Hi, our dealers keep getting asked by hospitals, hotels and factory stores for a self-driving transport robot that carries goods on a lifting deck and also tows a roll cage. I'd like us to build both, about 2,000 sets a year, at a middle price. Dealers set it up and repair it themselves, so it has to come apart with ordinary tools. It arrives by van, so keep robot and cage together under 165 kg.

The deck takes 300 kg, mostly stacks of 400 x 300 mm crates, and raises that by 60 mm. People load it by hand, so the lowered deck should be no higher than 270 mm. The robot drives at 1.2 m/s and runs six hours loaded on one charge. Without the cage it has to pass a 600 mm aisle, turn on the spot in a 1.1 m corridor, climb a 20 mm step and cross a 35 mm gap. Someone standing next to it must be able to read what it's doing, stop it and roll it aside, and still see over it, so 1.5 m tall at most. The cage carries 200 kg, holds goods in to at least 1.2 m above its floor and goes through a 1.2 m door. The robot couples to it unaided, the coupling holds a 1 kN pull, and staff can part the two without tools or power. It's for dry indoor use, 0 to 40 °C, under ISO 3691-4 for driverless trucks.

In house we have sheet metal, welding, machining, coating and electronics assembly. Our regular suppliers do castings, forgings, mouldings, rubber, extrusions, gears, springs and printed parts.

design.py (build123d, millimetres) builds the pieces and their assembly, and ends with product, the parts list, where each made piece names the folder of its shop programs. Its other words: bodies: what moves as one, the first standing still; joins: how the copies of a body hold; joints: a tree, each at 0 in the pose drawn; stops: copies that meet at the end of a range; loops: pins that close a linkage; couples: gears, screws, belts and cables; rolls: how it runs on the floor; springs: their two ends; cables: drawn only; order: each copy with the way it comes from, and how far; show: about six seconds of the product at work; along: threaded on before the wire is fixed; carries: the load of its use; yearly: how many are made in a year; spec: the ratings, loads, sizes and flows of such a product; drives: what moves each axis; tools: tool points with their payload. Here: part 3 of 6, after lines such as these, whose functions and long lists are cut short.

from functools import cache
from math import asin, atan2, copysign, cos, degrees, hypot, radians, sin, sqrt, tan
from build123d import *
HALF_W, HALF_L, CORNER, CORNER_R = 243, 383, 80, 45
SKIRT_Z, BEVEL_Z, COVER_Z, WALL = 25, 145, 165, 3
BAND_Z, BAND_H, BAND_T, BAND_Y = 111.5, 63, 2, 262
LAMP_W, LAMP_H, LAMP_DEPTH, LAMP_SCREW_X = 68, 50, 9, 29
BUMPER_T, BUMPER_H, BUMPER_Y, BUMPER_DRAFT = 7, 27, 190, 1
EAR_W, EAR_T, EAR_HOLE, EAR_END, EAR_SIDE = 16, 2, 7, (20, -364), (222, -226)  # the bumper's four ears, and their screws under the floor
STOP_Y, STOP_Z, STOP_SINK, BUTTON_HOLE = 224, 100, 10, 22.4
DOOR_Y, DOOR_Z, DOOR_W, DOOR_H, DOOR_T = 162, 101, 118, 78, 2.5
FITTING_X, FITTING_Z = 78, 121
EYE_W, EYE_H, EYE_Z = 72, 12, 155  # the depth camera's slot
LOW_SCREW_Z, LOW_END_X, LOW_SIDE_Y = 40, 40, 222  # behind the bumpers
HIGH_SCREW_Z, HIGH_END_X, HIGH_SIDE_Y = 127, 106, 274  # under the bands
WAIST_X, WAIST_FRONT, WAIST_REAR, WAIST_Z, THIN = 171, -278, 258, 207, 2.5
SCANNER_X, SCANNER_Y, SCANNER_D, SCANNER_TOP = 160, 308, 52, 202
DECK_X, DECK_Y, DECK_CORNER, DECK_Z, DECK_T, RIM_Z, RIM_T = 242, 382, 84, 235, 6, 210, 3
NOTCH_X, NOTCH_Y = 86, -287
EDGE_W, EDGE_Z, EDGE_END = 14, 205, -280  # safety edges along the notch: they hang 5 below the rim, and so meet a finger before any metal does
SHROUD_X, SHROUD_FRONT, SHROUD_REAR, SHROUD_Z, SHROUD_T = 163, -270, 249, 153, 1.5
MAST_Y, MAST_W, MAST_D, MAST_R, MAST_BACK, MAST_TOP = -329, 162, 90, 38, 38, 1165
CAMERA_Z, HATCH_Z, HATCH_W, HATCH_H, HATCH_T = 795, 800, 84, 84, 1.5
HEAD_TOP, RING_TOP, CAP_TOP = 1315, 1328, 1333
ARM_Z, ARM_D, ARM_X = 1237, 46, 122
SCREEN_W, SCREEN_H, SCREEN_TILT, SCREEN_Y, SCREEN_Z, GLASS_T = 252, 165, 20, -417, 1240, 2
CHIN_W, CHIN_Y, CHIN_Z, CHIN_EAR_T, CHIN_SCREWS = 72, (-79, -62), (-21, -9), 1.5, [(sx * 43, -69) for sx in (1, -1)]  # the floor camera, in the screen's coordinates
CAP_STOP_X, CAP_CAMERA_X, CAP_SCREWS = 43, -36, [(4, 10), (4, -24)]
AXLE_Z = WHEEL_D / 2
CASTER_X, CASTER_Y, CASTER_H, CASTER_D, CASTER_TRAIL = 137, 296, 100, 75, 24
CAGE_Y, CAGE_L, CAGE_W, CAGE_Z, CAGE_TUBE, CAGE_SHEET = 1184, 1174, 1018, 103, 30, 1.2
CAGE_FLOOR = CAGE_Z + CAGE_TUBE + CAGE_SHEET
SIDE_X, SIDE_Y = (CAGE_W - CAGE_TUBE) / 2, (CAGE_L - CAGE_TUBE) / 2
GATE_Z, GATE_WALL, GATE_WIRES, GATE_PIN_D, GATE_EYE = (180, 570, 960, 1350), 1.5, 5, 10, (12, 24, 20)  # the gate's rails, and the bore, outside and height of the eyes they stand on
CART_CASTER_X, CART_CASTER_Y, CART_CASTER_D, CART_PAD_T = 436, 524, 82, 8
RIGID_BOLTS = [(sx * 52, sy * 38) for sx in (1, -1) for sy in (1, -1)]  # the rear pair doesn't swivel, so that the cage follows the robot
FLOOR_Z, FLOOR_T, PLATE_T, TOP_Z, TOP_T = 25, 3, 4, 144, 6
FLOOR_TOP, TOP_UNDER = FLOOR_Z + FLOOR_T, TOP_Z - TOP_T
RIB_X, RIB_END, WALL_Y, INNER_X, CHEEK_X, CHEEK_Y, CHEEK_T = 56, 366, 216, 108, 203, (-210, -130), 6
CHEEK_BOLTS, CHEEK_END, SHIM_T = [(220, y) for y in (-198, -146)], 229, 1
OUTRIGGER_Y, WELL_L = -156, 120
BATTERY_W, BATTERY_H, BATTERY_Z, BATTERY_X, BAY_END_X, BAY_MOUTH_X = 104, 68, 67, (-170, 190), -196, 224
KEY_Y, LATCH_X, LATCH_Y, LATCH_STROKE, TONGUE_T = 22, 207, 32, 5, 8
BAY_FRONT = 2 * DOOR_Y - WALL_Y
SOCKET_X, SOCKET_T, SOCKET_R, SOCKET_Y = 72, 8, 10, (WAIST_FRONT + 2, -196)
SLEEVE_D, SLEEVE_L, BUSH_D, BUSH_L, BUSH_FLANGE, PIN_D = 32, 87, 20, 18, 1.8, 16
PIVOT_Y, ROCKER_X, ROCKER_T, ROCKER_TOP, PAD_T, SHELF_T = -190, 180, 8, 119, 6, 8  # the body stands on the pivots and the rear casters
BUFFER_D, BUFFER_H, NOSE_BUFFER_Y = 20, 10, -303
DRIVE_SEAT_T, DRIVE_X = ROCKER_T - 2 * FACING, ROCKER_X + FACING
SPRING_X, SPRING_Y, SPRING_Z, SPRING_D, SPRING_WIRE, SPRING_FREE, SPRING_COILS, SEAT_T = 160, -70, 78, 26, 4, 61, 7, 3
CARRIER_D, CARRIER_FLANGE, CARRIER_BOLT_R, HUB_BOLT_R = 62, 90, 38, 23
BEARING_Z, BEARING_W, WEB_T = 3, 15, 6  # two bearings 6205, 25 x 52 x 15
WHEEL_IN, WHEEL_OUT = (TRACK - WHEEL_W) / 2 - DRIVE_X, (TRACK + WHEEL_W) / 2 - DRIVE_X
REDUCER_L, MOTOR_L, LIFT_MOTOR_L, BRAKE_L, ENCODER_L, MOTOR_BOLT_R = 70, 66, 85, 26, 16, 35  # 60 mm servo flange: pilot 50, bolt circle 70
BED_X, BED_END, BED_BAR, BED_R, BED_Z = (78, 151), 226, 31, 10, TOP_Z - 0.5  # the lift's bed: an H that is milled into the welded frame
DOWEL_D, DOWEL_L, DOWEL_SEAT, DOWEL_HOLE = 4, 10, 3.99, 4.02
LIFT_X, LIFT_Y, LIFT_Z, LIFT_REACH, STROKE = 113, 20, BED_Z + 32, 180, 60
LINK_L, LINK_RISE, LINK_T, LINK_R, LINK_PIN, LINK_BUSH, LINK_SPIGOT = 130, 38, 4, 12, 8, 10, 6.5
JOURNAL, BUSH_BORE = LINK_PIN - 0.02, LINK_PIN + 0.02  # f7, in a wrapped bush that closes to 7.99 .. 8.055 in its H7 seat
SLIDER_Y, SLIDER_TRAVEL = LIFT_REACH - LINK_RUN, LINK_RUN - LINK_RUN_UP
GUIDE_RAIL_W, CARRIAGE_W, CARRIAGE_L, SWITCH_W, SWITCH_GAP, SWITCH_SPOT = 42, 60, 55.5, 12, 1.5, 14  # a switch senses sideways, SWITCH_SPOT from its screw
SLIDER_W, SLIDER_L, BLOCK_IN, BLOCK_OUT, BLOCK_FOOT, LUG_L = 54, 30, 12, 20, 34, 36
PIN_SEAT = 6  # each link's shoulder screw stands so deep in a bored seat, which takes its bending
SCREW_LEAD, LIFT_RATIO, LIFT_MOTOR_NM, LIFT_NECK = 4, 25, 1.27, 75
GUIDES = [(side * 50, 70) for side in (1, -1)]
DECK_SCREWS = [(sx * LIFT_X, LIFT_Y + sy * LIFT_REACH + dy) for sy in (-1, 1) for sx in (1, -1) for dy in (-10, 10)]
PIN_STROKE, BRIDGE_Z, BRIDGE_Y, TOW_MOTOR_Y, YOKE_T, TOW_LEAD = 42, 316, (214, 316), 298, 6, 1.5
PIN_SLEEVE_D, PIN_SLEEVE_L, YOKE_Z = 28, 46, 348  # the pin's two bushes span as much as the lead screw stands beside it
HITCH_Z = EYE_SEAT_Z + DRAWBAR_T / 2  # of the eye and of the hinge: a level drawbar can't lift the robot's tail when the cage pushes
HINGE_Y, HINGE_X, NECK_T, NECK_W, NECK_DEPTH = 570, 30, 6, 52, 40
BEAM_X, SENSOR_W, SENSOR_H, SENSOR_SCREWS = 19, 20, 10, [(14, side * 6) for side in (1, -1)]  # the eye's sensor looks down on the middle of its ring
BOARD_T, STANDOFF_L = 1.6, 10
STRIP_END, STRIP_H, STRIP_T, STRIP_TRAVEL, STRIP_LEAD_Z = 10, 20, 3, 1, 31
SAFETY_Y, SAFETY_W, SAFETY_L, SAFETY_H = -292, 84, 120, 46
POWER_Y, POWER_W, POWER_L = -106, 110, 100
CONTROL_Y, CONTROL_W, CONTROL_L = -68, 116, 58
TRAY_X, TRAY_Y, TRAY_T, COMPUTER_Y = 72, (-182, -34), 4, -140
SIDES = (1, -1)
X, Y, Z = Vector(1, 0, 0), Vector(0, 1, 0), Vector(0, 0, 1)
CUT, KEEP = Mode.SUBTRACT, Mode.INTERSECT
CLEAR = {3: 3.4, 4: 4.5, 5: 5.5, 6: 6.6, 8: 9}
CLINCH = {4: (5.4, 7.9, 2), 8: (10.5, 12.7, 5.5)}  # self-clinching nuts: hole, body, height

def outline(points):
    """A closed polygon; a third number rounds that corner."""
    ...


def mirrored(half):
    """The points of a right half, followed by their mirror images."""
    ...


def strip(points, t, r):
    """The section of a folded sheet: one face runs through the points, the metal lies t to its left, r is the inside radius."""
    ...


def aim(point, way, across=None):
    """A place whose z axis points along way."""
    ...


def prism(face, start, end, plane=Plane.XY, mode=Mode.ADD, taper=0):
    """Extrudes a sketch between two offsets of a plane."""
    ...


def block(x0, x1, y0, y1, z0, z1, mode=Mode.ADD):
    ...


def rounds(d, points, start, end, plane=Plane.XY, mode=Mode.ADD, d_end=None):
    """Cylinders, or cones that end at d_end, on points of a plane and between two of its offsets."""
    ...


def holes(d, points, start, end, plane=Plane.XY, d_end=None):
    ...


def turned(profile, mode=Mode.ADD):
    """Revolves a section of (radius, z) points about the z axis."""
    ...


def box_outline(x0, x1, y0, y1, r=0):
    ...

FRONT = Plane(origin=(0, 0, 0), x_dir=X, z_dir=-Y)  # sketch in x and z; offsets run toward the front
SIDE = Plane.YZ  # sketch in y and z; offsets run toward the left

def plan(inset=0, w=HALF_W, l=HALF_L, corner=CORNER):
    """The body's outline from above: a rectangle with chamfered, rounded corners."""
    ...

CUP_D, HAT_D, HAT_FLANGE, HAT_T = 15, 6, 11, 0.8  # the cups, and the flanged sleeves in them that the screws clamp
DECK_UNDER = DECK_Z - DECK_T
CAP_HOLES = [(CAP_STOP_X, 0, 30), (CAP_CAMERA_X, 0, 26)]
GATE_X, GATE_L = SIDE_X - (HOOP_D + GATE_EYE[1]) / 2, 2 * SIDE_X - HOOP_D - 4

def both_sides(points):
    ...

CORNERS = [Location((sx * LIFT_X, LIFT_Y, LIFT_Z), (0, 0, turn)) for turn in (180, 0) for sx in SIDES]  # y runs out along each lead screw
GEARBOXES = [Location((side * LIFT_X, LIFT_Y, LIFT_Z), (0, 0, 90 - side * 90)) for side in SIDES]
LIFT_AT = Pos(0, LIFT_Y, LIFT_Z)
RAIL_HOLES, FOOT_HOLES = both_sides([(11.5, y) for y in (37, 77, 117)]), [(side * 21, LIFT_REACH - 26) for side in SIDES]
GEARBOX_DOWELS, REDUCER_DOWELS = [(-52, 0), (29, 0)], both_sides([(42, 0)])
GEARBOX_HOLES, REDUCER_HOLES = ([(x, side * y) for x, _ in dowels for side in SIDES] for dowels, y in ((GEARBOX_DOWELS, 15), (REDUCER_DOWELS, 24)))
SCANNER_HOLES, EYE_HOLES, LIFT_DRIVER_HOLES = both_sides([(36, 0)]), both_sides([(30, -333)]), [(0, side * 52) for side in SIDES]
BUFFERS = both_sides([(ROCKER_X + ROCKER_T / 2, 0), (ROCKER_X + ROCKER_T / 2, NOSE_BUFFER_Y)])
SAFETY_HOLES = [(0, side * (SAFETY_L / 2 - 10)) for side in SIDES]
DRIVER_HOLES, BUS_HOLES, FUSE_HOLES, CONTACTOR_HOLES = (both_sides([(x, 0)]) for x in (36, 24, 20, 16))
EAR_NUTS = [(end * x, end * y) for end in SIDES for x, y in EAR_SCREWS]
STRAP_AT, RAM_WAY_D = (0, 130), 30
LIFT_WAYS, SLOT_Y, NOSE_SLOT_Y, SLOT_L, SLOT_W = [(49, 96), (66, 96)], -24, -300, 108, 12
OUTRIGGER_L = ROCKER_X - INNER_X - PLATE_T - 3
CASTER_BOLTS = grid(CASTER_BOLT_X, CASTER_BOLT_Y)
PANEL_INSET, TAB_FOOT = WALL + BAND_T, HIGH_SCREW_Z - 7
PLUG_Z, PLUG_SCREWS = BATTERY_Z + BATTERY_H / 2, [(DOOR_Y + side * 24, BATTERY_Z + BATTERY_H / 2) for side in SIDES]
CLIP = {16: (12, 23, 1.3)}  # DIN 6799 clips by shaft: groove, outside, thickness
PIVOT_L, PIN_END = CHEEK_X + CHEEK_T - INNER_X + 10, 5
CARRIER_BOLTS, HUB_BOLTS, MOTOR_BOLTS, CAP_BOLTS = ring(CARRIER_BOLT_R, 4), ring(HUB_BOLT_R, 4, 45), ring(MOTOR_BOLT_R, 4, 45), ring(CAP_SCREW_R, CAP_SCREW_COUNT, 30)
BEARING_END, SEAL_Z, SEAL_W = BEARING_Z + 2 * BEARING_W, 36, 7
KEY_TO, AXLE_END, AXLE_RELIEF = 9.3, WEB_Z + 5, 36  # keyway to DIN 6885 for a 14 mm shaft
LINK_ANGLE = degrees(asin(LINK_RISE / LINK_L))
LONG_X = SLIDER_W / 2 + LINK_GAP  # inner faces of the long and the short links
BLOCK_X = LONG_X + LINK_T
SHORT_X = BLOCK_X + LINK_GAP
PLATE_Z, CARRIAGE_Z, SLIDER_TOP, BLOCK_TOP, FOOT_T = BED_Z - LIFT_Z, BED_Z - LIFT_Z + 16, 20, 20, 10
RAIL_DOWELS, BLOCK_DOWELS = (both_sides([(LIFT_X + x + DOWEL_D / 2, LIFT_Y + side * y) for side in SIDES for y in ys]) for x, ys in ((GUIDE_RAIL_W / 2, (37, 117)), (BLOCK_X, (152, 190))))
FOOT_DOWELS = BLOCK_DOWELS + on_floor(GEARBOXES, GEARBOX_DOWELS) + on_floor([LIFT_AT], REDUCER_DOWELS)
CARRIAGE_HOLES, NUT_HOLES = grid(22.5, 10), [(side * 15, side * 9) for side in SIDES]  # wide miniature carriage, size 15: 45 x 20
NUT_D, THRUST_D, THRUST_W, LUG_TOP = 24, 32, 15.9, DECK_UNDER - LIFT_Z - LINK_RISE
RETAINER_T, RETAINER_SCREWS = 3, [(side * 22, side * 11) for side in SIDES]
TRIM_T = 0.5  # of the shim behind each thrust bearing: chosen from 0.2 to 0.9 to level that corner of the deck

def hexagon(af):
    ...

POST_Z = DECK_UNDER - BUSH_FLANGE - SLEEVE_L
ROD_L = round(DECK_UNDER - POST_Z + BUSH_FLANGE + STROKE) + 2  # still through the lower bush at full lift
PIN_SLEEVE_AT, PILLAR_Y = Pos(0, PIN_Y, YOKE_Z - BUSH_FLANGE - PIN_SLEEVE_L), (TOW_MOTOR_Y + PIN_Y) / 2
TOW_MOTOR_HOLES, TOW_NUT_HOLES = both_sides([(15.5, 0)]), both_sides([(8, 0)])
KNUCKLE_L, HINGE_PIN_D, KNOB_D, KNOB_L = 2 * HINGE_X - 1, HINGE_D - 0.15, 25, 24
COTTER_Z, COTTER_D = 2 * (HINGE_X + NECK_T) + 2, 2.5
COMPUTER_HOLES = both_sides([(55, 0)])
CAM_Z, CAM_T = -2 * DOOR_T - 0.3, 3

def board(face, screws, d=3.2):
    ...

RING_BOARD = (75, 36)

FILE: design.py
@cache
def make_ring_board():
    with BuildPart() as part:
        add(board(box_outline(-RING_BOARD[0], RING_BOARD[0], -RING_BOARD[1], RING_BOARD[1], 34), CAP_SCREWS))
        for x, y, d in CAP_HOLES:
            holes(d, [(x, y)], 0, BOARD_T)
    return part.part


# ---------------------------------------------------------------- bought parts, to their outer sizes

HEADS = {"ISO4762": {3: 5.5, 4: 7, 5: 8.5, 6: 10, 8: 13}, "ISO7380": {3: 5.7, 4: 7.6, 5: 9.5, 6: 10.5, 8: 14}, "ISO10642": {4: 8.96, 6: 13.44}, "TAPPING": {2.2: 4.2, 2.9: 5.5}}


@cache
def make_screw(kind, d, length):
    r, head = d / 2, HEADS[kind][d] / 2
    top, crown = {"ISO4762": (d, [(head, 0), (head, 0.9 * d), (0.9 * head, d)]), "ISO7380": (0.55 * d, [(head, 0), (head, 0.08 * d), (0.9 * head, 0.22 * d), (0.42 * head, 0.55 * d)]),
                  "ISO10642": (0, [(head, 0)]), "TAPPING": (0.83 * d, [(head, 0), (head, 0.48 * d), (0.65 * head, 0.83 * d)])}[kind]
    tip = [(0.1 * d, -length), (r, 0.8 * d - length)] if kind == "TAPPING" else [(r - 0.4, -length), (r, 0.4 - length)]
    with BuildPart() as part:
        turned([(0, -length), *tip, (r, r - head if kind == "ISO10642" else 0), *crown, (0, top)])
        prism(hexagon((0.75 if kind == "ISO4762" else 0.6) * d), top - 0.4 * d, top, mode=CUT)
    return part.part


@cache
def make_shoulder_screw(shoulder, thread):
    """An 8 mm shoulder with an M6 thread; z = 0 at the shoulder's foot."""
    with BuildPart() as part:
        turned([(0, -thread), (2.6, -thread), (3, 0.4 - thread), (3, 0), (JOURNAL / 2, 0), (JOURNAL / 2, shoulder), (6.5, shoulder), (6.5, shoulder + 5.5), (0, shoulder + 5.5)])
        prism(hexagon(4), shoulder + 2.5, shoulder + 5.5, mode=CUT)
    return part.part


@cache
def make_ring(bore, d, width):
    """A bearing's ring, a seal, a brake, a standoff or a rivet nut."""
    with BuildPart() as part:
        turned([(bore / 2, 0), (d / 2, 0), (d / 2, width), (bore / 2, width)])
    return part.part


@cache
def make_circlip():
    with BuildPart() as part:
        add(make_ring(23.9, 30, 1.2))
        block(-20, 0, -1.5, 1.5, 0, 2, CUT)
    return part.part


@cache
def make_clip(shaft):
    groove, d, t = CLIP[shaft]
    with BuildPart() as part:
        add(make_ring(groove, d, t))
        prism(outline([(0, -0.42 * groove), (groove / 2, -0.42 * groove), (d, -0.7 * groove), (d, 0.7 * groove), (groove / 2, 0.42 * groove), (0, 0.42 * groove)]), 0, t, mode=CUT)
    return part.part


@cache
def make_r_clip():
    """Its straight leg runs along y through the pin; the other leg's wave lies on the pin."""
    r = (HINGE_PIN_D + COTTER_D) / 2
    crest = r / cos(radians(30))
    waist = crest - 10 * tan(radians(30))
    with BuildPart() as part:
        with BuildLine() as line:
            FilletPolyline((0, -20), (0, 38), (15, 38), (15, 24), (waist, 10), (crest, 0), (waist, -10), (crest, -20), radius=r)
        with BuildSketch(Plane((0, -20, 0), z_dir=Y)):
            Circle(COTTER_D / 2)
        sweep(path=line.wire())
    return part.part


@cache
def make_dowel():
    r = DOWEL_D / 2
    with BuildPart() as part:
        turned([(0, 0), (r - 0.2, 0), (r, 0.6), (r, DOWEL_L - 0.6), (r - 0.2, DOWEL_L), (0, DOWEL_L)])
    return part.part


@cache
def make_ear_screw():
    """M4 under a shoulder as long as the bumper's ear is thick; z = 0 at the shoulder's foot."""
    with BuildPart() as part:
        turned([(0, -6), (1.6, -6), (2, -5.6), (2, 0), (EAR_HOLE / 2, 0), (EAR_HOLE / 2, EAR_T), (5.5, EAR_T), (5.5, EAR_T + 1.2), (0, EAR_T + 1.2)])
        prism(hexagon(3), 1, EAR_T + 1.2, mode=CUT)
    return part.part


@cache
def make_nut(d, af, high):
    with BuildPart() as part:
        prism(hexagon(af), 0, high)
        holes(d, [(0, 0)], 0, high)
    return part.part


@cache
def make_clinch_nut(m):
    """z = 0 is the sheet's face; the sheet flows into a knurl and an undercut, which are left plain."""
    shank, body, high = CLINCH[m]
    with BuildPart() as part:
        turned([(m / 2, -0.9), (shank / 2, -0.9), (shank / 2, 0), (body / 2, 0), (body / 2, high), (m / 2, high)])
    return part.part


@cache
def make_flanged_sleeve():
    with BuildPart() as part:
        turned([(2.15, 0), (HAT_D / 2, 0), (HAT_D / 2, THIN), (HAT_FLANGE / 2, THIN), (HAT_FLANGE / 2, THIN + HAT_T), (2.15, THIN + HAT_T)])
    return part.part


@cache
def make_sealing_cap():
    with BuildPart() as part:
        turned([(0, 4), (10, 4), (10, 0), (8.5, 0), (8.5, 2.8), (0, 2.8)])
    return part.part


@cache
def make_edge_trim():
    """Lines a cable slot of the top plate; z = 0 is the plate's top."""
    with BuildPart() as part:
        for grow, start, end, mode in ((3, 0, 1.5, Mode.ADD), (0, -TOP_T, 0, Mode.ADD), (2, -TOP_T - 1, -TOP_T, Mode.ADD), (-3, -TOP_T - 1, 1.5, CUT)):
            with BuildSketch(Plane.XY.offset(start)):
                SlotOverall(SLOT_L + grow, SLOT_W + grow)
            extrude(amount=end - start, mode=mode)
    return part.part


@cache
def make_o_ring():
    with BuildPart() as part:
        Torus(26.75, 0.75)
    return part.part


@cache
def make_grommet(plate):
    """For a 12 mm hole; z = 0 is the plate's top."""
    with BuildPart() as part:
        turned([(4, 1.5), (7.5, 1.5, 1), (7.5, 0), (6, 0), (6, -plate), (7.2, -plate), (6, -plate - 1.5), (4, -plate - 1.5)])
    return part.part


@cache
def make_floor_plug():
    """z = 0 is the floor's underside."""
    r = RAM_WAY_D / 2
    with BuildPart() as part:
        turned([(0, -1.5), (r + 2, -1.5, 1), (r + 2, 0), (r, 0), (r, FLOOR_T), (r + 1, FLOOR_T), (r - 0.5, FLOOR_T + 1.5), (r - 2.5, FLOOR_T + 1.5), (r - 2.5, 0), (0, 0)])
    return part.part


@cache
def make_link_bush():
    with BuildPart() as part:
        turned([(BUSH_BORE / 2, 0.9), (7.5, 0.9), (7.5, 0), (LINK_BUSH / 2, 0), (LINK_BUSH / 2, -4.5), (BUSH_BORE / 2, -4.5)])
    return part.part


@cache
def make_buffer():
    with BuildPart() as part:
        turned([(0, -BUFFER_H), (BUFFER_D / 2 - 1, -BUFFER_H, 2), (BUFFER_D / 2, 0), (3, 0), (3, 6), (0, 6)])
    return part.part


KEY_AT = Pos(4, 0, 14.5)  # DIN 6885, in a 14 mm shaft


def servo_flange(start, end, plane=Plane.XY):
    prism(box_outline(-30, 30, -30, 30, 5), start, end, plane)


def motor_seat(plane):
    """A reducer's input flange, which ends at the plane: pilot, groove for the O-ring, four M4."""
    servo_flange(0, 10, plane)
    holes(50, [(0, 0)], 0, 3.5, plane)
    add(plane * make_ring(51.4, 55.6, 1.15), mode=CUT)
    holes(4, MOTOR_BOLTS, 0, 10, plane)


@cache
def make_motor_stator(length):
    """The motor's case; its face is z = 0 and its plug stands toward x."""
    with BuildPart() as part:
        turned([(7.05, 2.5), (24.98, 2.5), (24.98, 0), (30, 0), (30, -length), (4.05, -length), (4.05, 8 - length), (17.5, 8 - length), (17.5, -10), (7.05, -10)])
        add(Pos(0, 0, -8) * (Solid.extrude(box_outline(-30, 30, -30, 30, 5), Z * 8) - Solid.make_cylinder(29, 8)))
        holes(CLEAR[4], MOTOR_BOLTS, -8, 0)
        block(28, 39, -8, 8, -44, -24)
    return part.part


@cache
def make_motor_rotor(length):
    tail = length + BRAKE_L + ENCODER_L - 5
    with BuildPart() as part:
        turned([(0, 25), (7, 25), (7, -10.1), (17, -10.1), (17, 8.1 - length), (4, 8.1 - length), (4, -tail), (0, -tail)])
        add(KEY_AT * make_key(), mode=CUT)
    return part.part


@cache
def make_encoder():
    with BuildPart() as part:
        turned([(4.25, 0), (22, 0), (22, -ENCODER_L, 2), (0, -ENCODER_L), (0, 4 - ENCODER_L), (4.25, 4 - ENCODER_L)])
        block(20, 30, -6, 6, -13, -3)
    return part.part


@cache
def make_reducer_housing():
    with BuildPart() as part:
        turned([(22.5, BEARING_Z), (25.98, BEARING_Z), (25.98, 0), (CARRIER_FLANGE / 2, 0), (CARRIER_FLANGE / 2, -8), (30, -8), (30, 10 - REDUCER_L), (0, 10 - REDUCER_L), (0, -2), (22.5, -2)])
        motor_seat(Plane.XY.offset(-REDUCER_L))
        holes(CLEAR[6], CARRIER_BOLTS, -8, 0)
        holes(14.1, [(0, 0)], -6, 0)
        holes(48.1, [(0, 0)], -38.1, -5.9)
        holes(30.1, [(0, 0)], -REDUCER_L, -38)
    return part.part


@cache
def make_reducer_output():
    with BuildPart() as part:
        turned([(0, -38), (24, -38), (24, -6), (6.995, -6), (6.995, 29.4), (6.4, 30), (0, 30)])
        add(KEY_AT * make_key(), mode=CUT)
        holes(12.2, [(0, 0)], -38, -28)
    return part.part


@cache
def make_key():
    with BuildPart() as part:
        prism(box_outline(-2.5, 2.5, -10, 10, 2.5), 0, 5, SIDE)
    return part.part


@cache
def make_reducer_input(length, pinion=0):
    """The first gear's shaft, with the keyed hub that takes the motor's; z = 0 is the motor's face."""
    with BuildPart() as part:
        turned([(7, 4), (15, 4), (15, length), (0, length), (0, 25.2), (7, 25.2)])
        block(0, KEY_TO, -2.5, 2.5, 4, 25.2, CUT)
        if pinion:
            rounds(12, [(0, 0)], length, length + pinion)
    return part.part


LIFT_MOTOR_PLANE = Plane((0, LIFT_NECK, 0), x_dir=Z, z_dir=-Y)

@cache
def make_lift_reducer_housing():
    with BuildPart() as part:
        block(-35, 35, -35, 35, PLATE_Z + 1, -PLATE_Z)
        block(-48, 48, -30, 30, PLATE_Z, PLATE_Z + 6)
        rounds(60, [(0, 0)], 10, LIFT_NECK - 35, LIFT_MOTOR_PLANE)
        motor_seat(LIFT_MOTOR_PLANE)
        holes(30.1, [(0, 0)], 0, LIFT_NECK, LIFT_MOTOR_PLANE)
        holes(30.1, [(0, 0)], -32.1, 32.1, SIDE)
        holes(22, [(0, 0)], -35, 35, SIDE)
        holes(CLEAR[5], REDUCER_HOLES, PLATE_Z, PLATE_Z + 6)
        holes(DOWEL_HOLE, REDUCER_DOWELS, PLATE_Z, PLATE_Z + 6)
    return part.part


@cache
def make_hollow_shaft(d, af, start, end, floor=0):
    with BuildPart() as part:
        rounds(d, [(0, 0)], start, end)
        prism(hexagon(af + 0.1), start, end - floor, mode=CUT)
    return part.part


@cache
def make_gearbox_housing():
    """Input from -x; its two outputs along y turn against each other. The right box faces the other way, so its screws are left-handed."""
    with BuildPart() as part:
        block(-45, 22, -25, 25, PLATE_Z, 24)
        block(-58, 35, -22, 22, PLATE_Z, PLATE_Z + 6)
        holes(24.1, [(0, 0)], -23.1, 23.1, FRONT)
        holes(18, [(0, 0)], -25, 25, FRONT)
        holes(24.1, [(0, 0)], -43.1, 0, SIDE)
        holes(19, [(0, 0)], -45, 0, SIDE)
        holes(CLEAR[5], GEARBOX_HOLES, PLATE_Z, PLATE_Z + 6)
        holes(DOWEL_HOLE, GEARBOX_DOWELS, PLATE_Z, PLATE_Z + 6)
    return part.part


THRUST_Y = LIFT_REACH + BLOCK_OUT - THRUST_W
LEAD_END = THRUST_Y + THRUST_W + 8
LEAD_THREAD = 9.5  # the M12x1 runs on under the bearing, so that its nut clamps with the thinnest trim shim


@cache
def make_lead_screw():
    """Tr16x4 along z, with a journal and M12x1 for the thrust bearing. Its hexagon floats 0.15 each way in the gearbox, as a coupling: nut and bearing alone place the screw."""
    with BuildPart() as part:
        turned([(0, 26), (8, 26), (8, THRUST_Y - TRIM_T), (6, THRUST_Y - TRIM_T), (6, LEAD_END - 0.6), (5.4, LEAD_END), (0, LEAD_END)])
        prism(hexagon(11.8), 8, 26)
    return part.part


@cache
def make_lead_nut():
    with BuildPart() as part:
        rounds(NUT_D - 0.03, [(0, 0)], SLIDER_L / 2, -SLIDER_L / 2, FRONT)
        prism(box_outline(-21, 21, -15, 15, 6), SLIDER_L / 2, SLIDER_L / 2 + 6, FRONT)
        holes(16.1, [(0, 0)], -SLIDER_L, SLIDER_L, FRONT)
        holes(CLEAR[4], NUT_HOLES, SLIDER_L / 2, SLIDER_L, FRONT)
    return part.part


def rail_section(play=0):
    x = GUIDE_RAIL_W / 2 + play
    return outline(mirrored([(x, 0), (x, 5), (x - 2, 6.5), (x, 8), (x, 9.5 + play)]))


@cache
def make_guide_rail():
    """Wide miniature rail, size 15, along y."""
    with BuildPart() as part:
        prism(rail_section(), -27, -127, FRONT)
        holes(CLEAR[4], RAIL_HOLES, 0, 10)
        holes(8, RAIL_HOLES, 5, 10)
    return part.part


@cache
def make_carriage():
    with BuildPart() as part:
        block(-CARRIAGE_W / 2, CARRIAGE_W / 2, -CARRIAGE_L / 2, CARRIAGE_L / 2, 3.4, 16)
        prism(rail_section(0.05), -30, 30, FRONT, CUT)
        holes(4, CARRIAGE_HOLES, 11.5, 16)
    return part.part


@cache
def make_caster_plate():
    """z = 0 is its top."""
    with BuildPart() as part:
        prism(box_outline(-47, 47, -31, 31, 8), -4, 0)
        turned([(0, -4), (28, -4), (28, -10), (8, -10), (8, -17), (12, -17), (12, -20), (0, -20)])
        holes(CLEAR[8], CASTER_BOLTS, -4, 0)
    return part.part


CASTER_AXLE = (-CASTER_TRAIL, CASTER_D / 2 - CASTER_H)


def swivel_race(r, top):
    """The ring of a caster's fork that hangs on the king pin."""
    turned([(8.05, top), (r, top), (r, top - 13, 3), (0, top - 13), (0, top - 10.5), (12.5, top - 10.5), (12.5, top - 6.95), (8.05, top - 6.95)])


def caster_blade():
    y, z = CASTER_AXLE
    return outline([(24, -22), (-26, -22), (y - 13, z - 12, 11), (y + 13, z - 12, 11)])


SKID_REACH, SKID_NOSE, SKID_HEEL = 60, 23, 3  # ahead of the swivel's axis, and above the floor


@cache
def make_caster_skid():
    """A ramp of 16 degrees between the twin wheels: it leads them, and lifts them onto a sill of 20 with about half their load."""
    y, z = CASTER_AXLE
    nose, heel = SKID_NOSE - CASTER_H, SKID_HEEL - CASTER_H
    with BuildPart() as part:
        prism(outline([(y, z), (0, -44), (SKID_REACH, nose + 8, 3), (SKID_REACH, nose, 2), (y + 12, heel, 10), (y - 6, heel, 3), (y - 6, z)]), -6, 6, SIDE)
        prism(caster_blade(), -6, 6, SIDE, CUT)
    return part.part


@cache
def make_caster_fork():
    with BuildPart() as part:
        swivel_race(28, -10)
        prism(caster_blade(), -6, 6, SIDE)
        holes(12.1, [CASTER_AXLE], -6, 6, SIDE)
    return part.part


@cache
def make_twin_wheel(d, gap, width, axle, reach):
    """Two wheels on one axle along z."""
    half = [(axle / 2, gap / 2), (d / 2, gap / 2, 4), (d / 2, gap / 2 + width, 6), (d / 2 - 10, gap / 2 + width), (d / 2 - 12, gap / 2 + width - 2), (10, gap / 2 + width - 2), (9, gap / 2 + width), (axle / 2, gap / 2 + width), (axle / 2, reach), (0, reach)]
    with BuildPart() as part:
        turned([(p[0], -p[1], *p[2:]) for p in reversed(half)] + half)
    return part.part


CART_CASTER_H = CAGE_Z - CART_PAD_T
CART_AXLE = (-CASTER_TRAIL, CART_CASTER_D / 2 - CART_CASTER_H)


@cache
def make_cart_stem():
    with BuildPart() as part:
        turned([(0, 20), (5.4, 20), (6, 19.4), (6, 0), (30, 0), (30, -1.5), (8, -1.5), (8, -8.5), (12, -8.5), (12, -11.5), (0, -11.5)])
    return part.part


def cart_legs():
    y, z = CART_AXLE
    prism(strip([(44, -80), (44, -4), (-44, -4), (-44, -80)], 4, 4), -40, 40, FRONT)
    prism(outline([(28, 0), (-34, 0), (y - 14, z - 13, 12), (y + 14, z - 13, 12)]), -50, 50, SIDE, KEEP)
    holes(10.1, [CART_AXLE], -50, 50, SIDE)


@cache
def make_cart_fork():
    with BuildPart() as part:
        cart_legs()
        holes(40, [(0, 0)], -10, 0)
        turned([(8.05, -1.5), (26, -1.5), (26, -8.45), (8.05, -8.45)])
    return part.part


@cache
def make_rigid_fork():
    with BuildPart() as part:
        cart_legs()
        prism(box_outline(-60, 60, -48, 48, 8), -4, 0)
        holes(CLEAR[6], RIGID_BOLTS, -4, 0)
    return part.part


TOW_MOTOR_L = 58


@cache
def make_tow_motor():
    with BuildPart() as part:
        turned([(0, -TOW_MOTOR_L), (17, -TOW_MOTOR_L), (17, -26), (18.5, -26), (18.5, 0), (6, 0), (6, 3), (4.05, 3), (4.05, -16), (9, -16), (9, -20.2), (0, -20.2)])
        holes(3, TOW_MOTOR_HOLES, -5, 0)
    return part.part


@cache
def make_tow_screw():
    with BuildPart() as part:
        turned([(0, -20.1), (8.5, -20.1), (8.5, -16.1), (4, -16.1), (4, 80), (0, 80)])
    return part.part


@cache
def make_tow_nut():
    with BuildPart() as part:
        turned([(4.05, 0), (11, 0), (11, 3.5), (5.1, 3.5), (5.1, 14), (4.05, 14)])
        holes(CLEAR[3], TOW_NUT_HOLES, 0, 3.5)
    return part.part


@cache
def make_limit_switch():
    with BuildPart() as part:
        prism(box_outline(-SWITCH_W / 2, SWITCH_W / 2, -8, 20, 2), 0, 8)
        prism(box_outline(-CLEAR[4] / 2, CLEAR[4] / 2, -4.25, 4.25, 2.2), 0, 8, mode=CUT)  # set by 2 each way
    return part.part


@cache
def make_eye_sensor():
    """Hangs under z = 0; its beam runs down the z axis."""
    with BuildPart() as part:
        prism(box_outline(-4, 20, -SENSOR_W / 2, SENSOR_W / 2, 2), -SENSOR_H, 0)
        prism(box_outline(-2.5, 2.5, -6, 6, 2.5), -SENSOR_H, 0.5 - SENSOR_H, mode=CUT)  # lens
        holes(3, SENSOR_SCREWS, -6, 0)
    return part.part


@cache
def make_barrel(d, length):
    """A round sensor; its face is z = 0."""
    with BuildPart() as part:
        rounds(d, [(0, 0)], -length, 0)
    return part.part


@cache
def make_deck_socket():
    with BuildPart() as part:
        turned([(0, -11), (6.5, -11), (6.5, -4), (10, -4), (10, 0), (8, 0), (8, 12), (6, 12), (6, 21), (0, 21)])
    return part.part


TOW_LEAD_Z, TOW_PLUG_L = 262, 20


@cache
def make_tow_plug():
    outlet = TOW_LEAD_Z - DECK_UNDER - 12
    with BuildPart() as part:
        turned([(6, 0), (8, 0), (8, outlet + 8, 3), (0, outlet + 8), (0, 9.5), (6, 9.5)])
        rounds(9, [(0, outlet)], 0, -TOW_PLUG_L, FRONT)
    return part.part


@cache
def make_battery():
    """x runs from the plug to the handle, which leaves 27 for the fingers; the tongue below it carries the latch."""
    y, z, (plug, end) = BATTERY_W / 2, BATTERY_H / 2, BATTERY_X
    with BuildPart() as part:
        prism(box_outline(-y, y, -z, z, 4), plug, end, SIDE)
        prism(box_outline(end - 10, end + 37, 2 - y, y - 2, 8), 14, 26)
        prism(box_outline(end, end + 27, 10 - y, y - 10, 3), 14, 26, mode=CUT)
        prism(box_outline(end - 10, LATCH_X + 12, LATCH_Y - 12, LATCH_Y + 12, 6), -z, TONGUE_T - z)
        holes(10, [(LATCH_X, LATCH_Y)], -z, TONGUE_T - z)
        holes(6, both_sides([(8, 0)]), plug, plug + 14, SIDE)
        holes(9, [(KEY_Y, 0)], plug, plug + 24, SIDE)
    return part.part


@cache
def make_latch_body():
    """z = 0 is the foot of its thread."""
    with BuildPart() as part:
        rounds(10, [(0, 0)], 0, TONGUE_T)
        prism(hexagon(12), TONGUE_T, TONGUE_T + 5)
        holes(5.1, [(0, 0)], 0, TONGUE_T + 5)
        holes(7.6, [(0, 0)], 2, 4 + LATCH_STROKE)
    return part.part


@cache
def make_latch_pin():
    knob = TONGUE_T + 5.2
    with BuildPart() as part:
        turned([(0, -4), (2, -4), (2.5, -3.5), (2.5, 2), (3.7, 2), (3.7, 4), (2.5, 4), (2.5, knob), (5, knob), (5, knob + 6), (9, knob + 9), (9, knob + 13, 2), (0, knob + 13)])
    return part.part


@cache
def make_battery_socket():
    back = BAY_END_X + FLOOR_T
    with BuildPart() as part:
        prism(box_outline(-32, 32, -12, 12, 4), back, BATTERY_X[0], SIDE)
        rounds(6, both_sides([(8, 0)]), back, BATTERY_X[0] + 12, SIDE)
        rounds(8, [(KEY_Y, 0)], BATTERY_X[0], BATTERY_X[0] + 22, SIDE, d_end=6)  # the key stops a pack that is upside down, before its poles touch
        holes(4, [(y - DOOR_Y, 0) for y, z in PLUG_SCREWS], back, back + 9, SIDE)
    return part.part


def cased(w, d, h, threads):
    """A cased unit that is screwed on from below."""
    prism(box_outline(-w / 2, w / 2, -d / 2, d / 2, 3), 0, h)
    holes(4, threads, 0, 7)


DRIVER_H, BUS_H, FUSE_H, CONTACTOR_H, LIFT_DRIVER_H, COMPUTER_H = 60, 30, 24, 48, 40, 36


@cache
def make_wheel_driver():
    with BuildPart() as part:
        cased(92, 34, DRIVER_H, DRIVER_HOLES)
        with Locations((0, 17, 35)), GridLocations(8, 0, 10, 1):  # cooling fins
            Box(4, 12, 50, mode=CUT)
    return part.part


@cache
def make_bus_block():
    with BuildPart() as part:
        cased(70, 30, BUS_H, BUS_HOLES)
    return part.part


@cache
def make_main_fuse():
    with BuildPart() as part:
        cased(60, 26, FUSE_H, FUSE_HOLES)
    return part.part


@cache
def make_contactor():
    with BuildPart() as part:
        cased(50, 40, 24, CONTACTOR_HOLES)
        rounds(38, [(0, 0)], 24, CONTACTOR_H)
    return part.part


@cache
def make_safety_controller():
    with BuildPart() as part:
        cased(SAFETY_W, SAFETY_L, SAFETY_H, SAFETY_HOLES)
    return part.part


@cache
def make_lift_driver():
    with BuildPart() as part:
        prism(box_outline(-16, 16, -58, 58, 3), 0, 3)
        prism(box_outline(-16, 16, -46, 46, 3), 3, LIFT_DRIVER_H)
        holes(CLEAR[4], LIFT_DRIVER_HOLES, 0, 3)
    return part.part


@cache
def make_computer():
    with BuildPart() as part:
        prism(box_outline(-60, 60, -20, 20, 3), 0, 2)
        prism(box_outline(-49, 49, -38, 38, 4), 0, COMPUTER_H)
        holes(CLEAR[4], COMPUTER_HOLES, 0, 2)
        holes(46, [(0, 0)], COMPUTER_H - 7, COMPUTER_H)  # fan
        rounds(18, [(0, 0)], COMPUTER_H - 7, COMPUTER_H - 1)
    return part.part


@cache
def make_scanner():
    high, neck = SCANNER_TOP - TOP_Z, COVER_Z - TOP_Z + 4
    with BuildPart() as part:
        turned([(0, 0), (30, 0), (30, 17), (SCANNER_D / 2, 17), (SCANNER_D / 2, neck), (SCANNER_D / 2 - 3, high, 3), (0, high)])
        prism(box_outline(-42, 42, -7, 7, 6), 0, 4)
        holes(CLEAR[4], SCANNER_HOLES, 0, 4)
    return part.part


@cache
def make_depth_camera():
    """Its nose lies flush in the slot of the front bevel."""
    z, face = EYE_Z - TOP_Z, BEVEL_Z - TOP_Z
    with BuildPart() as part:
        prism(box_outline(0.3 - EYE_W / 2, EYE_W / 2 - 0.3, z - EYE_H / 2 + 0.3, z + EYE_H / 2 - 0.3, 4), 358, HALF_L, FRONT)
        prism(outline([(-HALF_L, face - 0.4), (-HALF_L + 20, face + 19.6), (-HALF_L, face + 19.6)]), -50, 50, SIDE, CUT)
        block(-44, 44, -359, -340, 0, 17.4)
        block(-38, 38, -341, -327, 0, 3)
        holes(CLEAR[4], EYE_HOLES, 0, 3)
    return part.part


@cache
def make_floor_camera():
    """In the screen's coordinates: it looks along -y, which is down and 20 degrees ahead."""
    (low, high), (back, front), x = CHIN_Y, CHIN_Z, CHIN_W / 2
    with BuildPart() as part:
        block(-x, x, low, high, back, front)
        fillet(part.edges().filter_by(Axis.Y).group_by(Axis.Z)[0], 2)
        prism(box_outline(CHIN_SCREWS[1][0] - 3, CHIN_SCREWS[0][0] + 3, CHIN_SCREWS[0][1] - 3, CHIN_SCREWS[0][1] + 3, 3), front - CHIN_EAR_T, front)
        holes(2.6, CHIN_SCREWS, front - CHIN_EAR_T, front)
        holes(7, [(k * 25, (back + front) / 2 - 1) for k in (-1, 0, 1)], -low, -low - 0.5, FRONT)  # projector and lenses
    return part.part


@cache
def make_button(kind):
    """A 22 mm panel device; the panel's face is z = 0."""
    face = {"stop": [(14, 0), (14, 3), (9, 3), (9, 8), (16, 8), (16, 17, 4), (0, 17)], "go": [(21.5, 0), (21.5, 9, 5), (0, 9)],
            "plain": [(21.5, 0), (21.5, 5, 3), (0, 5)], "flush": [(14, 0), (14, 3.5, 1), (10, 3.5), (9, 1), (0, 1)]}[kind]
    with BuildPart() as part:
        turned([(0, -30), (10, -30), (10, -14), (11, -14), (11, 0), *face])
    return part.part


@cache
def make_key_switch():
    with BuildPart() as part:
        add(make_button("flush"))
        block(-0.9, 0.9, -4, 4, -8, 1, CUT)
    return part.part


@cache
def make_camera(d, length, window):
    with BuildPart() as part:
        turned([(0, -length), (d / 2, -length), (d / 2, 0), (window / 2, 0), (window / 2 - 1, 1.5), (0, 1.5)])
    return part.part


@cache
def make_display():
    with BuildPart() as part:
        prism(box_outline(-SCREEN_W / 2, SCREEN_W / 2, -SCREEN_H / 2, SCREEN_H / 2, 12), -GLASS_T, 0)
        block(-114, 114, -72, 72, -GLASS_T - 5, -GLASS_T)
        block(-50, 50, -46, 20, -GLASS_T - 12, -GLASS_T - 5)  # display, audio and radio board
    return part.part


@cache
def make_speaker():
    with BuildPart() as part:
        turned([(0, 1.5), (14, 1.5), (15, 0), (18, 0), (18, 3), (10, 8), (10, 13), (0, 13)])
    return part.part


@cache
def make_pad(w, d, h):
    """An antenna."""
    with BuildPart() as part:
        block(-w / 2, w / 2, -d / 2, d / 2, 0, h)
    return part.part


@cache
def make_safety_edge():
    """A hollow rubber profile along y on a self-adhesive carrier."""
    half, high = EDGE_W / 2, DECK_UNDER - EDGE_Z
    with BuildPart() as part:
        prism(outline(mirrored([(half, -high, 4), (half, 0)])), -EDGE_END, DECK_Y, FRONT)
        prism(box_outline(2 - half, half - 2, 2 - high, -8, 2), 2 - EDGE_END, DECK_Y - 2, FRONT, CUT)
    return part.part


@cache
def make_bumper_switch():
    """A ribbon that follows the skirt round both corners."""
    with BuildPart() as part:
        prism(plan(-STRIP_T), SKIRT_Z + 1, SKIRT_Z + 1 + STRIP_H)
        prism(plan(), 0, COVER_Z, mode=CUT)
        block(-300, 300, -400, -BUMPER_Y - STRIP_END, 0, COVER_Z, KEEP)
    return part.part


@cache
def make_earth_strap():
    with BuildPart() as part:
        prism(strip([(-8, -1.5), (10, -1.5), (40, -FLOOR_Z + 0.3), (60, -FLOOR_Z + 0.3)], 1.5, 3), -7, 7, SIDE)
        holes(CLEAR[4], [(0, 0)], -2, 0)
    return part.part


@cache
def make_spacer(length, stud=0):
    """M4: female at the top, and at the foot a stud or a second female thread."""
    with BuildPart() as part:
        prism(hexagon(7), 0, length)
        holes(4, [(0, 0)], length - 10, length)
        rounds(4, [(0, 0)], 0, -stud or 10, mode=Mode.ADD if stud else CUT)
    return part.part


@cache
def make_lock_body():
    with BuildPart() as part:
        rounds(12, [(0, 0)], CAM_Z + 0.1, 0)
        block(-5.3, 5.3, -7, 7, CAM_Z, 0, KEEP)
        rounds(17, [(0, 0)], 0, 2, d_end=15)
        holes(8.6, [(0, 0)], CAM_Z, 2)
        holes(10.1, [(0, 0)], 0.5, 2)
    return part.part


@cache
def make_lock_plug():
    with BuildPart() as part:
        turned([(0, CAM_Z), (4.25, CAM_Z), (4.25, 0.55), (5, 0.55), (5, 2), (0, 2)])
        prism(box_outline(-3, 3, -3, 3, 0.6), CAM_Z - CAM_T, CAM_Z)
        block(-0.8, 0.8, -3, 3, 0.5, 2, CUT)
        holes(4, [(0, 0)], CAM_Z - CAM_T, -0.4)
    return part.part


# ---------------------------------------------------------------- where the copies stand

HERE, ABOUT = Location(), Rot(0, 0, 180)
ENDS = [HERE, ABOUT]
HEAD_AT, CAGE_AT = Pos(0, MAST_Y, 0), Pos(0, CAGE_Y, 0)
DOOR_AT = aim((HALF_W, DOOR_Y, DOOR_Z), X, Y)
FASCIA_AT = aim((0, BAND_T - HALF_L, BAND_Z), -Y, X)
HATCH_AT = aim((0, MAST_Y + MAST_BACK, HATCH_Z), Y, X)
LAMPS = [end * Location((side * (HALF_W - CORNER / 2), CORNER / 2 - HALF_L, BAND_Z), (0, 0, side * 45)) for end in ENDS for side in SIDES]
CAGE_SIDES = [CAGE_AT * Location((side * SIDE_X, 0, CAGE_FLOOR), (0, 0, -side * 90)) for side in SIDES]  # y points out of the cage
CAGE_BACK = CAGE_AT * Pos(0, SIDE_Y, CAGE_FLOOR)
GATE_PINS = [CAGE_AT * Pos(side * GATE_X, -SIDE_Y, z) for z in GATE_Z for side in SIDES]
SIDE_TURN = [HERE, Pos(0, 0, FLOOR_TOP + TOP_UNDER) * Rot(0, 180, 0)]  # a left piece, turned over, serves on the right
AXLES = [aim((side * DRIVE_X, 0, AXLE_Z), X * side, Z) for side in SIDES]
MOTORS = [at * Pos(0, 0, -REDUCER_L) for at in AXLES]
LIFT_MOTOR = LIFT_AT * Location(LIFT_MOTOR_PLANE)
HUBS = [aim((side * (INNER_X + PLATE_T + 2), PIVOT_Y, AXLE_Z), X * side) for side in SIDES]
POSTS = [Pos(x, y, POST_Z) for x, y in GUIDES]
SPRINGS = [Pos(side * SPRING_X, SPRING_Y, SPRING_Z) for side in SIDES]
SPRING_TOPS = [Pos(side * SPRING_X, SPRING_Y, TOP_UNDER) for side in SIDES]
CASTERS = [Pos(side * CASTER_X, end * CASTER_Y, CASTER_H) for end in (-1, 1) for side in SIDES]
CART_CASTERS = [CAGE_AT * Pos(side * CART_CASTER_X, end * CART_CASTER_Y, CART_CASTER_H) for end in (-1, 1) for side in SIDES]
SLIDERS = [at * Pos(0, SLIDER_Y, 0) for at in CORNERS]
BLOCKS = [at * Pos(0, LIFT_REACH, 0) for at in CORNERS]
LUGS = [at * Pos(0, 0, LINK_RISE) for at in BLOCKS]
LONG_LINKS = [at * Rot(LINK_ANGLE, 0, 0) for at in SLIDERS]
SHORT_LINKS = [at * Rot(180 - LINK_ANGLE, 0, 0) for at in BLOCKS]
LEAD_SCREWS = [at * aim((0, 0, 0), Y, X) for at in CORNERS]
SHAFT_AT = LIFT_AT * aim((0, 0, 0), X, Y)
TOW_MOTOR_AT, TOW_NUT_AT = Pos(0, TOW_MOTOR_Y, BRIDGE_Z - PLATE_T), Pos(0, TOW_MOTOR_Y, YOKE_Z) * Rot(180, 0, 0)
HINGE_PIN_AT = aim((-HINGE_X - NECK_T, HINGE_Y, HITCH_Z), X, -Y)
BATTERY_AT, LATCH_AT, TRAY_TOP = Pos(0, DOOR_Y, PLUG_Z), Pos(LATCH_X, DOOR_Y + LATCH_Y, BATTERY_Z), TOP_Z + TRAY_T
POWER_AT, CONTROL_AT = Pos(0, POWER_Y, FLOOR_Z + STANDOFF_L), Pos(0, CONTROL_Y, TOP_Z + STANDOFF_L)
LENSES = [at * Location(FRONT) for at in LAMPS]
LAMP_BOARDS = [at * Location((0, 0, -LAMP_DEPTH - BOARD_T), (0, 0, 180 * (k % 2))) for k, at in enumerate(LENSES)]  # each plug points to the robot's side
STOPS = [end * aim((HALF_W - STOP_SINK, -STOP_Y, STOP_Z), X) for end in ENDS] + [Pos(CAP_STOP_X, MAST_Y, CAP_TOP)]
FITTINGS = [aim((side * FITTING_X, HALF_L - BAND_T, FITTING_Z), Y) for side in SIDES]
ARMS = [aim((side * ARM_X, MAST_Y, ARM_Z), X * side) for side in SIDES]
FLIP = Rot(180, 0, 0)


def spots(points, z, way=Z, on=(HERE,)):
    """Places on the points of a level, for each of the places in on."""
    return [at * aim((x, y, z), way) for at in on for x, y in points]


def facing(points, y, way, on=(HERE,)):
    """The same on an upright face across y; the points are (x, z)."""
    return [at * aim((x, y, z), Y * way) for at in on for x, z in points]


def flanks(x, points, on=(HERE,), way=1):
    """The same on both faces at +-x; the points are (y, z)."""
    return [at * aim((side * x, y, z), X * side * way) for at in on for side in SIDES for y, z in points]


def low_screws(out, way=1):
    """The same for the panels' eight lower screws, so far outside the skirt."""
    return facing(both_sides([(LOW_END_X, LOW_SCREW_Z)]), -HALF_L - out, -way, ENDS) + flanks(HALF_W + out, [(-LOW_SIDE_Y, LOW_SCREW_Z)], ENDS, way)


AT = {
    # frame
    "Floor plate": [HERE],
    "Top plate": [HERE],
    "Inner wall": [Location(SIDE.offset(x)) for x in (INNER_X, -INNER_X - PLATE_T)],
    "Outrigger": [Pos(x, 0, 0) * Location(FRONT.offset(-OUTRIGGER_Y)) for x in (INNER_X + PLATE_T, -INNER_X - PLATE_T - OUTRIGGER_L)],
    "Bulkhead": [Location(FRONT.offset(WALL_Y))],
    "Battery wall": [Location(FRONT.offset(-y)) for y in (BAY_FRONT, WALL_Y + PLATE_T)],
    "Battery tray": [HERE],
    "Nose rib": [end * Location(SIDE.offset(x)) for end in ENDS for x in (RIB_X, -RIB_X - PLATE_T)],
    "Caster shelf": [Location((0, 0, CASTER_H + SHELF_T / 2), (0, turn, 0)) for turn in (0, 180)],
    "Shelf rib": [Location(SIDE.offset(side * CASTER_X - PLATE_T / 2)) for side in SIDES],
    "Panel tab": [end * Pos(0, side * HIGH_SIDE_Y, 0) * Location(SIDE.offset(HALF_W - PANEL_INSET - PLATE_T)) for end in ENDS for side in SIDES],
    "Clinch nut": low_screws(-WALL - FLOOR_T, -1) + spots([STRAP_AT, *EAR_NUTS], FLOOR_TOP),
    "Mast socket": [HERE],
    "Sleeve": HUBS + POSTS,
    "Flanged bush": [at * end for at in HUBS + POSTS for end in (FLIP, Pos(0, 0, SLEEVE_L))] + [PIN_SLEEVE_AT * end for end in (FLIP, Pos(0, 0, PIN_SLEEVE_L))],
    "Pivot cheek": SIDE_TURN,
    "Cheek shim": [at * Pos(0, 0, z) for at in SIDE_TURN for z in (FLOOR_TOP, TOP_UNDER - SHIM_T)],
    "Cheek screw": spots(both_sides(CHEEK_BOLTS), TOP_Z),
    "Cheek foot screw": spots(both_sides(CHEEK_BOLTS), FLOOR_Z, -Z),
    "Pivot pin": [aim((side * (INNER_X - PIN_END), PIVOT_Y, AXLE_Z), X * side) for side in SIDES],
    "Clip": [aim((side * x, PIVOT_Y, AXLE_Z), X * side, -Z) for x in (INNER_X - 1.5, CHEEK_X + CHEEK_T + 0.2) for side in SIDES],
    "Rubber stop": spots(BUFFERS, TOP_UNDER),
    # rockers
    "Rocker plate": [Location(SIDE.offset(side * (ROCKER_X + ROCKER_T / 2))) for side in SIDES],
    "Caster pad": [at * Location((0, 0, SHELF_T / 2), (0, turn, 0)) for at, turn in zip(CASTERS, (0, 180))],
    "Spring pad": [at * end for at, end in zip(SPRINGS, ENDS)],
    "Spring seat": SPRINGS + [at * FLIP for at in SPRING_TOPS],
    "Seat screw": [at * Pos(0, 0, -PAD_T) * FLIP for at in SPRINGS] + [at * Pos(0, 0, TOP_T) for at in SPRING_TOPS],
    "Rocker spring": [at * Pos(0, 0, SEAT_T) for at in SPRINGS],
    # wheel drives
    "Bearing carrier": AXLES,
    "Hub bearing outer": [at * Pos(0, 0, BEARING_Z + k * BEARING_W) for at in AXLES for k in (0, 1)],
    "Hub bearing inner": [at * Pos(0, 0, BEARING_Z + k * BEARING_W) for at in AXLES for k in (0, 1)],
    "Shaft seal": [at * Pos(0, 0, SEAL_Z) for at in AXLES],
    "Axle": AXLES,
    "Axle plug": [at * Pos(0, 0, AXLE_END - 5) for at in AXLES],
    "Circlip": [at * Pos(0, 0, BEARING_Z - 1.25) for at in AXLES],
    "Reducer housing": AXLES,
    "Reducer output": AXLES,
    "Reducer input": MOTORS,
    "Key": [at * KEY_AT for at in AXLES + MOTORS + [LIFT_MOTOR]],
    "Carrier screw": spots(CARRIER_BOLTS, -8, -Z, AXLES),
    "Motor seal": [at * Pos(0, 0, 0.575) for at in MOTORS + [LIFT_MOTOR]],
    "Wheel motor stator": MOTORS,
    "Wheel motor rotor": MOTORS,
    "Wheel brake": [at * Pos(0, 0, -MOTOR_L - BRAKE_L) for at in MOTORS],
    "Wheel encoder": [at * Pos(0, 0, -MOTOR_L - BRAKE_L) for at in MOTORS],
    "Motor screw": spots(MOTOR_BOLTS, -8, -Z, MOTORS + [LIFT_MOTOR]),
    "Wheel core": AXLES,
    "Tyre": AXLES,
    "Hub screw": spots(HUB_BOLTS, WHEEL_OUT, Z, AXLES),
    "Wheel cap": AXLES,
    "Cap screw": spots(CAP_BOLTS, WHEEL_OUT + 2, Z, AXLES),
    # casters
    "Caster plate": CASTERS,
    "Caster fork": CASTERS,
    "Caster skid": CASTERS,
    "Caster wheel": [at * aim((0, *CASTER_AXLE), X) for at in CASTERS],
    "Caster screw": spots(CASTER_BOLTS, -4, -Z, CASTERS),
    # lift
    "Dowel": spots(RAIL_DOWELS, BED_Z + 3 - DOWEL_L) + spots(FOOT_DOWELS, BED_Z - DOWEL_L / 2),  # the carriages pass over the rails' dowels
    "Lift reducer housing": [LIFT_AT],
    "Lift reducer output": [SHAFT_AT],
    "Lift reducer input": [LIFT_MOTOR],
    "Lift motor stator": [LIFT_MOTOR],
    "Lift motor rotor": [LIFT_MOTOR],
    "Lift brake": [LIFT_MOTOR * Pos(0, 0, -LIFT_MOTOR_L - BRAKE_L)],
    "Lift encoder": [LIFT_MOTOR * Pos(0, 0, -LIFT_MOTOR_L - BRAKE_L)],
    "Cross shaft": [SHAFT_AT],
    "Gearbox housing": GEARBOXES,
    "Gearbox input": [at * aim((0, 0, 0), X, Y) for at in GEARBOXES],
    "Gearbox output": LEAD_SCREWS,

    "Gearbox screw": spots(GEARBOX_HOLES, PLATE_Z + 6, Z, GEARBOXES) + spots(REDUCER_HOLES, PLATE_Z + 6, Z, [LIFT_AT]),
    "Guide rail": [at * Pos(0, 0, PLATE_Z) for at in CORNERS],
    "Rail screw": spots(RAIL_HOLES, PLATE_Z + 5, Z, CORNERS),
    "Carriage": [at * Pos(0, 0, PLATE_Z) for at in SLIDERS],
    "Lead screw": LEAD_SCREWS[0::2],
    "Lead nut": SLIDERS[0::2],
    "Left-hand lead screw": LEAD_SCREWS[1::2],
    "Left-hand lead nut": SLIDERS[1::2],
    "Slider": SLIDERS,
    "Nut screw": facing(NUT_HOLES, -SLIDER_L / 2 - 6, -1, SLIDERS),
    "Slider screw": spots(CARRIAGE_HOLES, SLIDER_TOP, Z, SLIDERS),
    "Pivot block": BLOCKS,
    "Lift stop": [at * aim((0, -BLOCK_IN, 0), -Y) for at in BLOCKS],
    "Block screw": spots(FOOT_HOLES, PLATE_Z + FOOT_T, Z, CORNERS),
    "Thrust bearing outer": [at * Pos(0, 0, THRUST_Y) for at in LEAD_SCREWS],
    "Thrust bearing inner": [at * Pos(0, 0, THRUST_Y) for at in LEAD_SCREWS],
    "Bearing nut": [at * Pos(0, 0, THRUST_Y + THRUST_W) for at in LEAD_SCREWS],
    "Trim shim": [at * Pos(0, 0, THRUST_Y - TRIM_T) for at in LEAD_SCREWS],
    "Bearing retainer": [at * Location(FRONT.offset(-BLOCK_OUT - RETAINER_T)) for at in BLOCKS],
    "Retainer screw": facing(RETAINER_SCREWS, BLOCK_OUT + RETAINER_T, 1, BLOCKS),
    "Long link": LONG_LINKS,
    "Short link": [at * aim((x, 0, 0), X, Y) for at in SHORT_LINKS for x in (SHORT_X, -SHORT_X - LINK_T)],
    "Link pin": [at * aim((0, LINK_L / 2, 0), X) for at in SHORT_LINKS],
    "Link bush": flanks(LONG_X, [(0, 0), (LINK_L, 0)], LONG_LINKS, -1) + flanks(LONG_X + LINK_T, [(LINK_L / 2, 0)], LONG_LINKS) + flanks(SHORT_X, [(0, 0)], SHORT_LINKS, -1),
    "Deck lug": LUGS,
    "Shoulder screw": flanks(SLIDER_W / 2 - PIN_SEAT, [(0, 0)], SLIDERS + LUGS) + flanks(BLOCK_X - PIN_SEAT, [(0, 0)], BLOCKS),
    "Guide rod": spots(GUIDES, DECK_UNDER - ROD_L),
    "Deck screw": spots(DECK_SCREWS + GUIDES, DECK_Z),
    # skirt and covers
    "Front panel": [HERE],
    "Rear panel": [ABOUT],
    "Left panel": [HERE],
    "Right panel": [ABOUT],
    "Battery door": [DOOR_AT],
    "Lamp cover": LAMPS,
    "Lamp lens": LENSES,
    "Front fascia": [FASCIA_AT],
    "Rear fascia": [ABOUT * FASCIA_AT],
    "Bumper": ENDS,
    "Top cover": [HERE],
    "Foot cover": [Location(FRONT.offset(-SOCKET_Y[0]))],
    # deck
    "Deck plate": [Pos(0, 0, DECK_UNDER)],
    "Deck rim": [Pos(0, 0, RIM_Z)],
    "Shroud": [Pos(0, 0, (SHROUD_Z + DECK_UNDER) / 2) * Rot(0, turn, 0) for turn in (0, 180)],
    "Safety edge": [Pos(side * (NOTCH_X + EDGE_W / 2), 0, DECK_UNDER) for side in SIDES],
    "Tray rail": [Pos(0, 0, DECK_Z)],
    "Right tray rail": [Pos(0, 0, DECK_Z)],
    "Tray bar": [Pos(0, 0, DECK_Z)],
    "Deck mat": [Pos(0, 0, DECK_Z)],
    # mast and head
    "Mast seat": [HERE],
    "Mast": [Pos(0, MAST_Y, DECK_Z)],
    "Mast cover": [HATCH_AT],
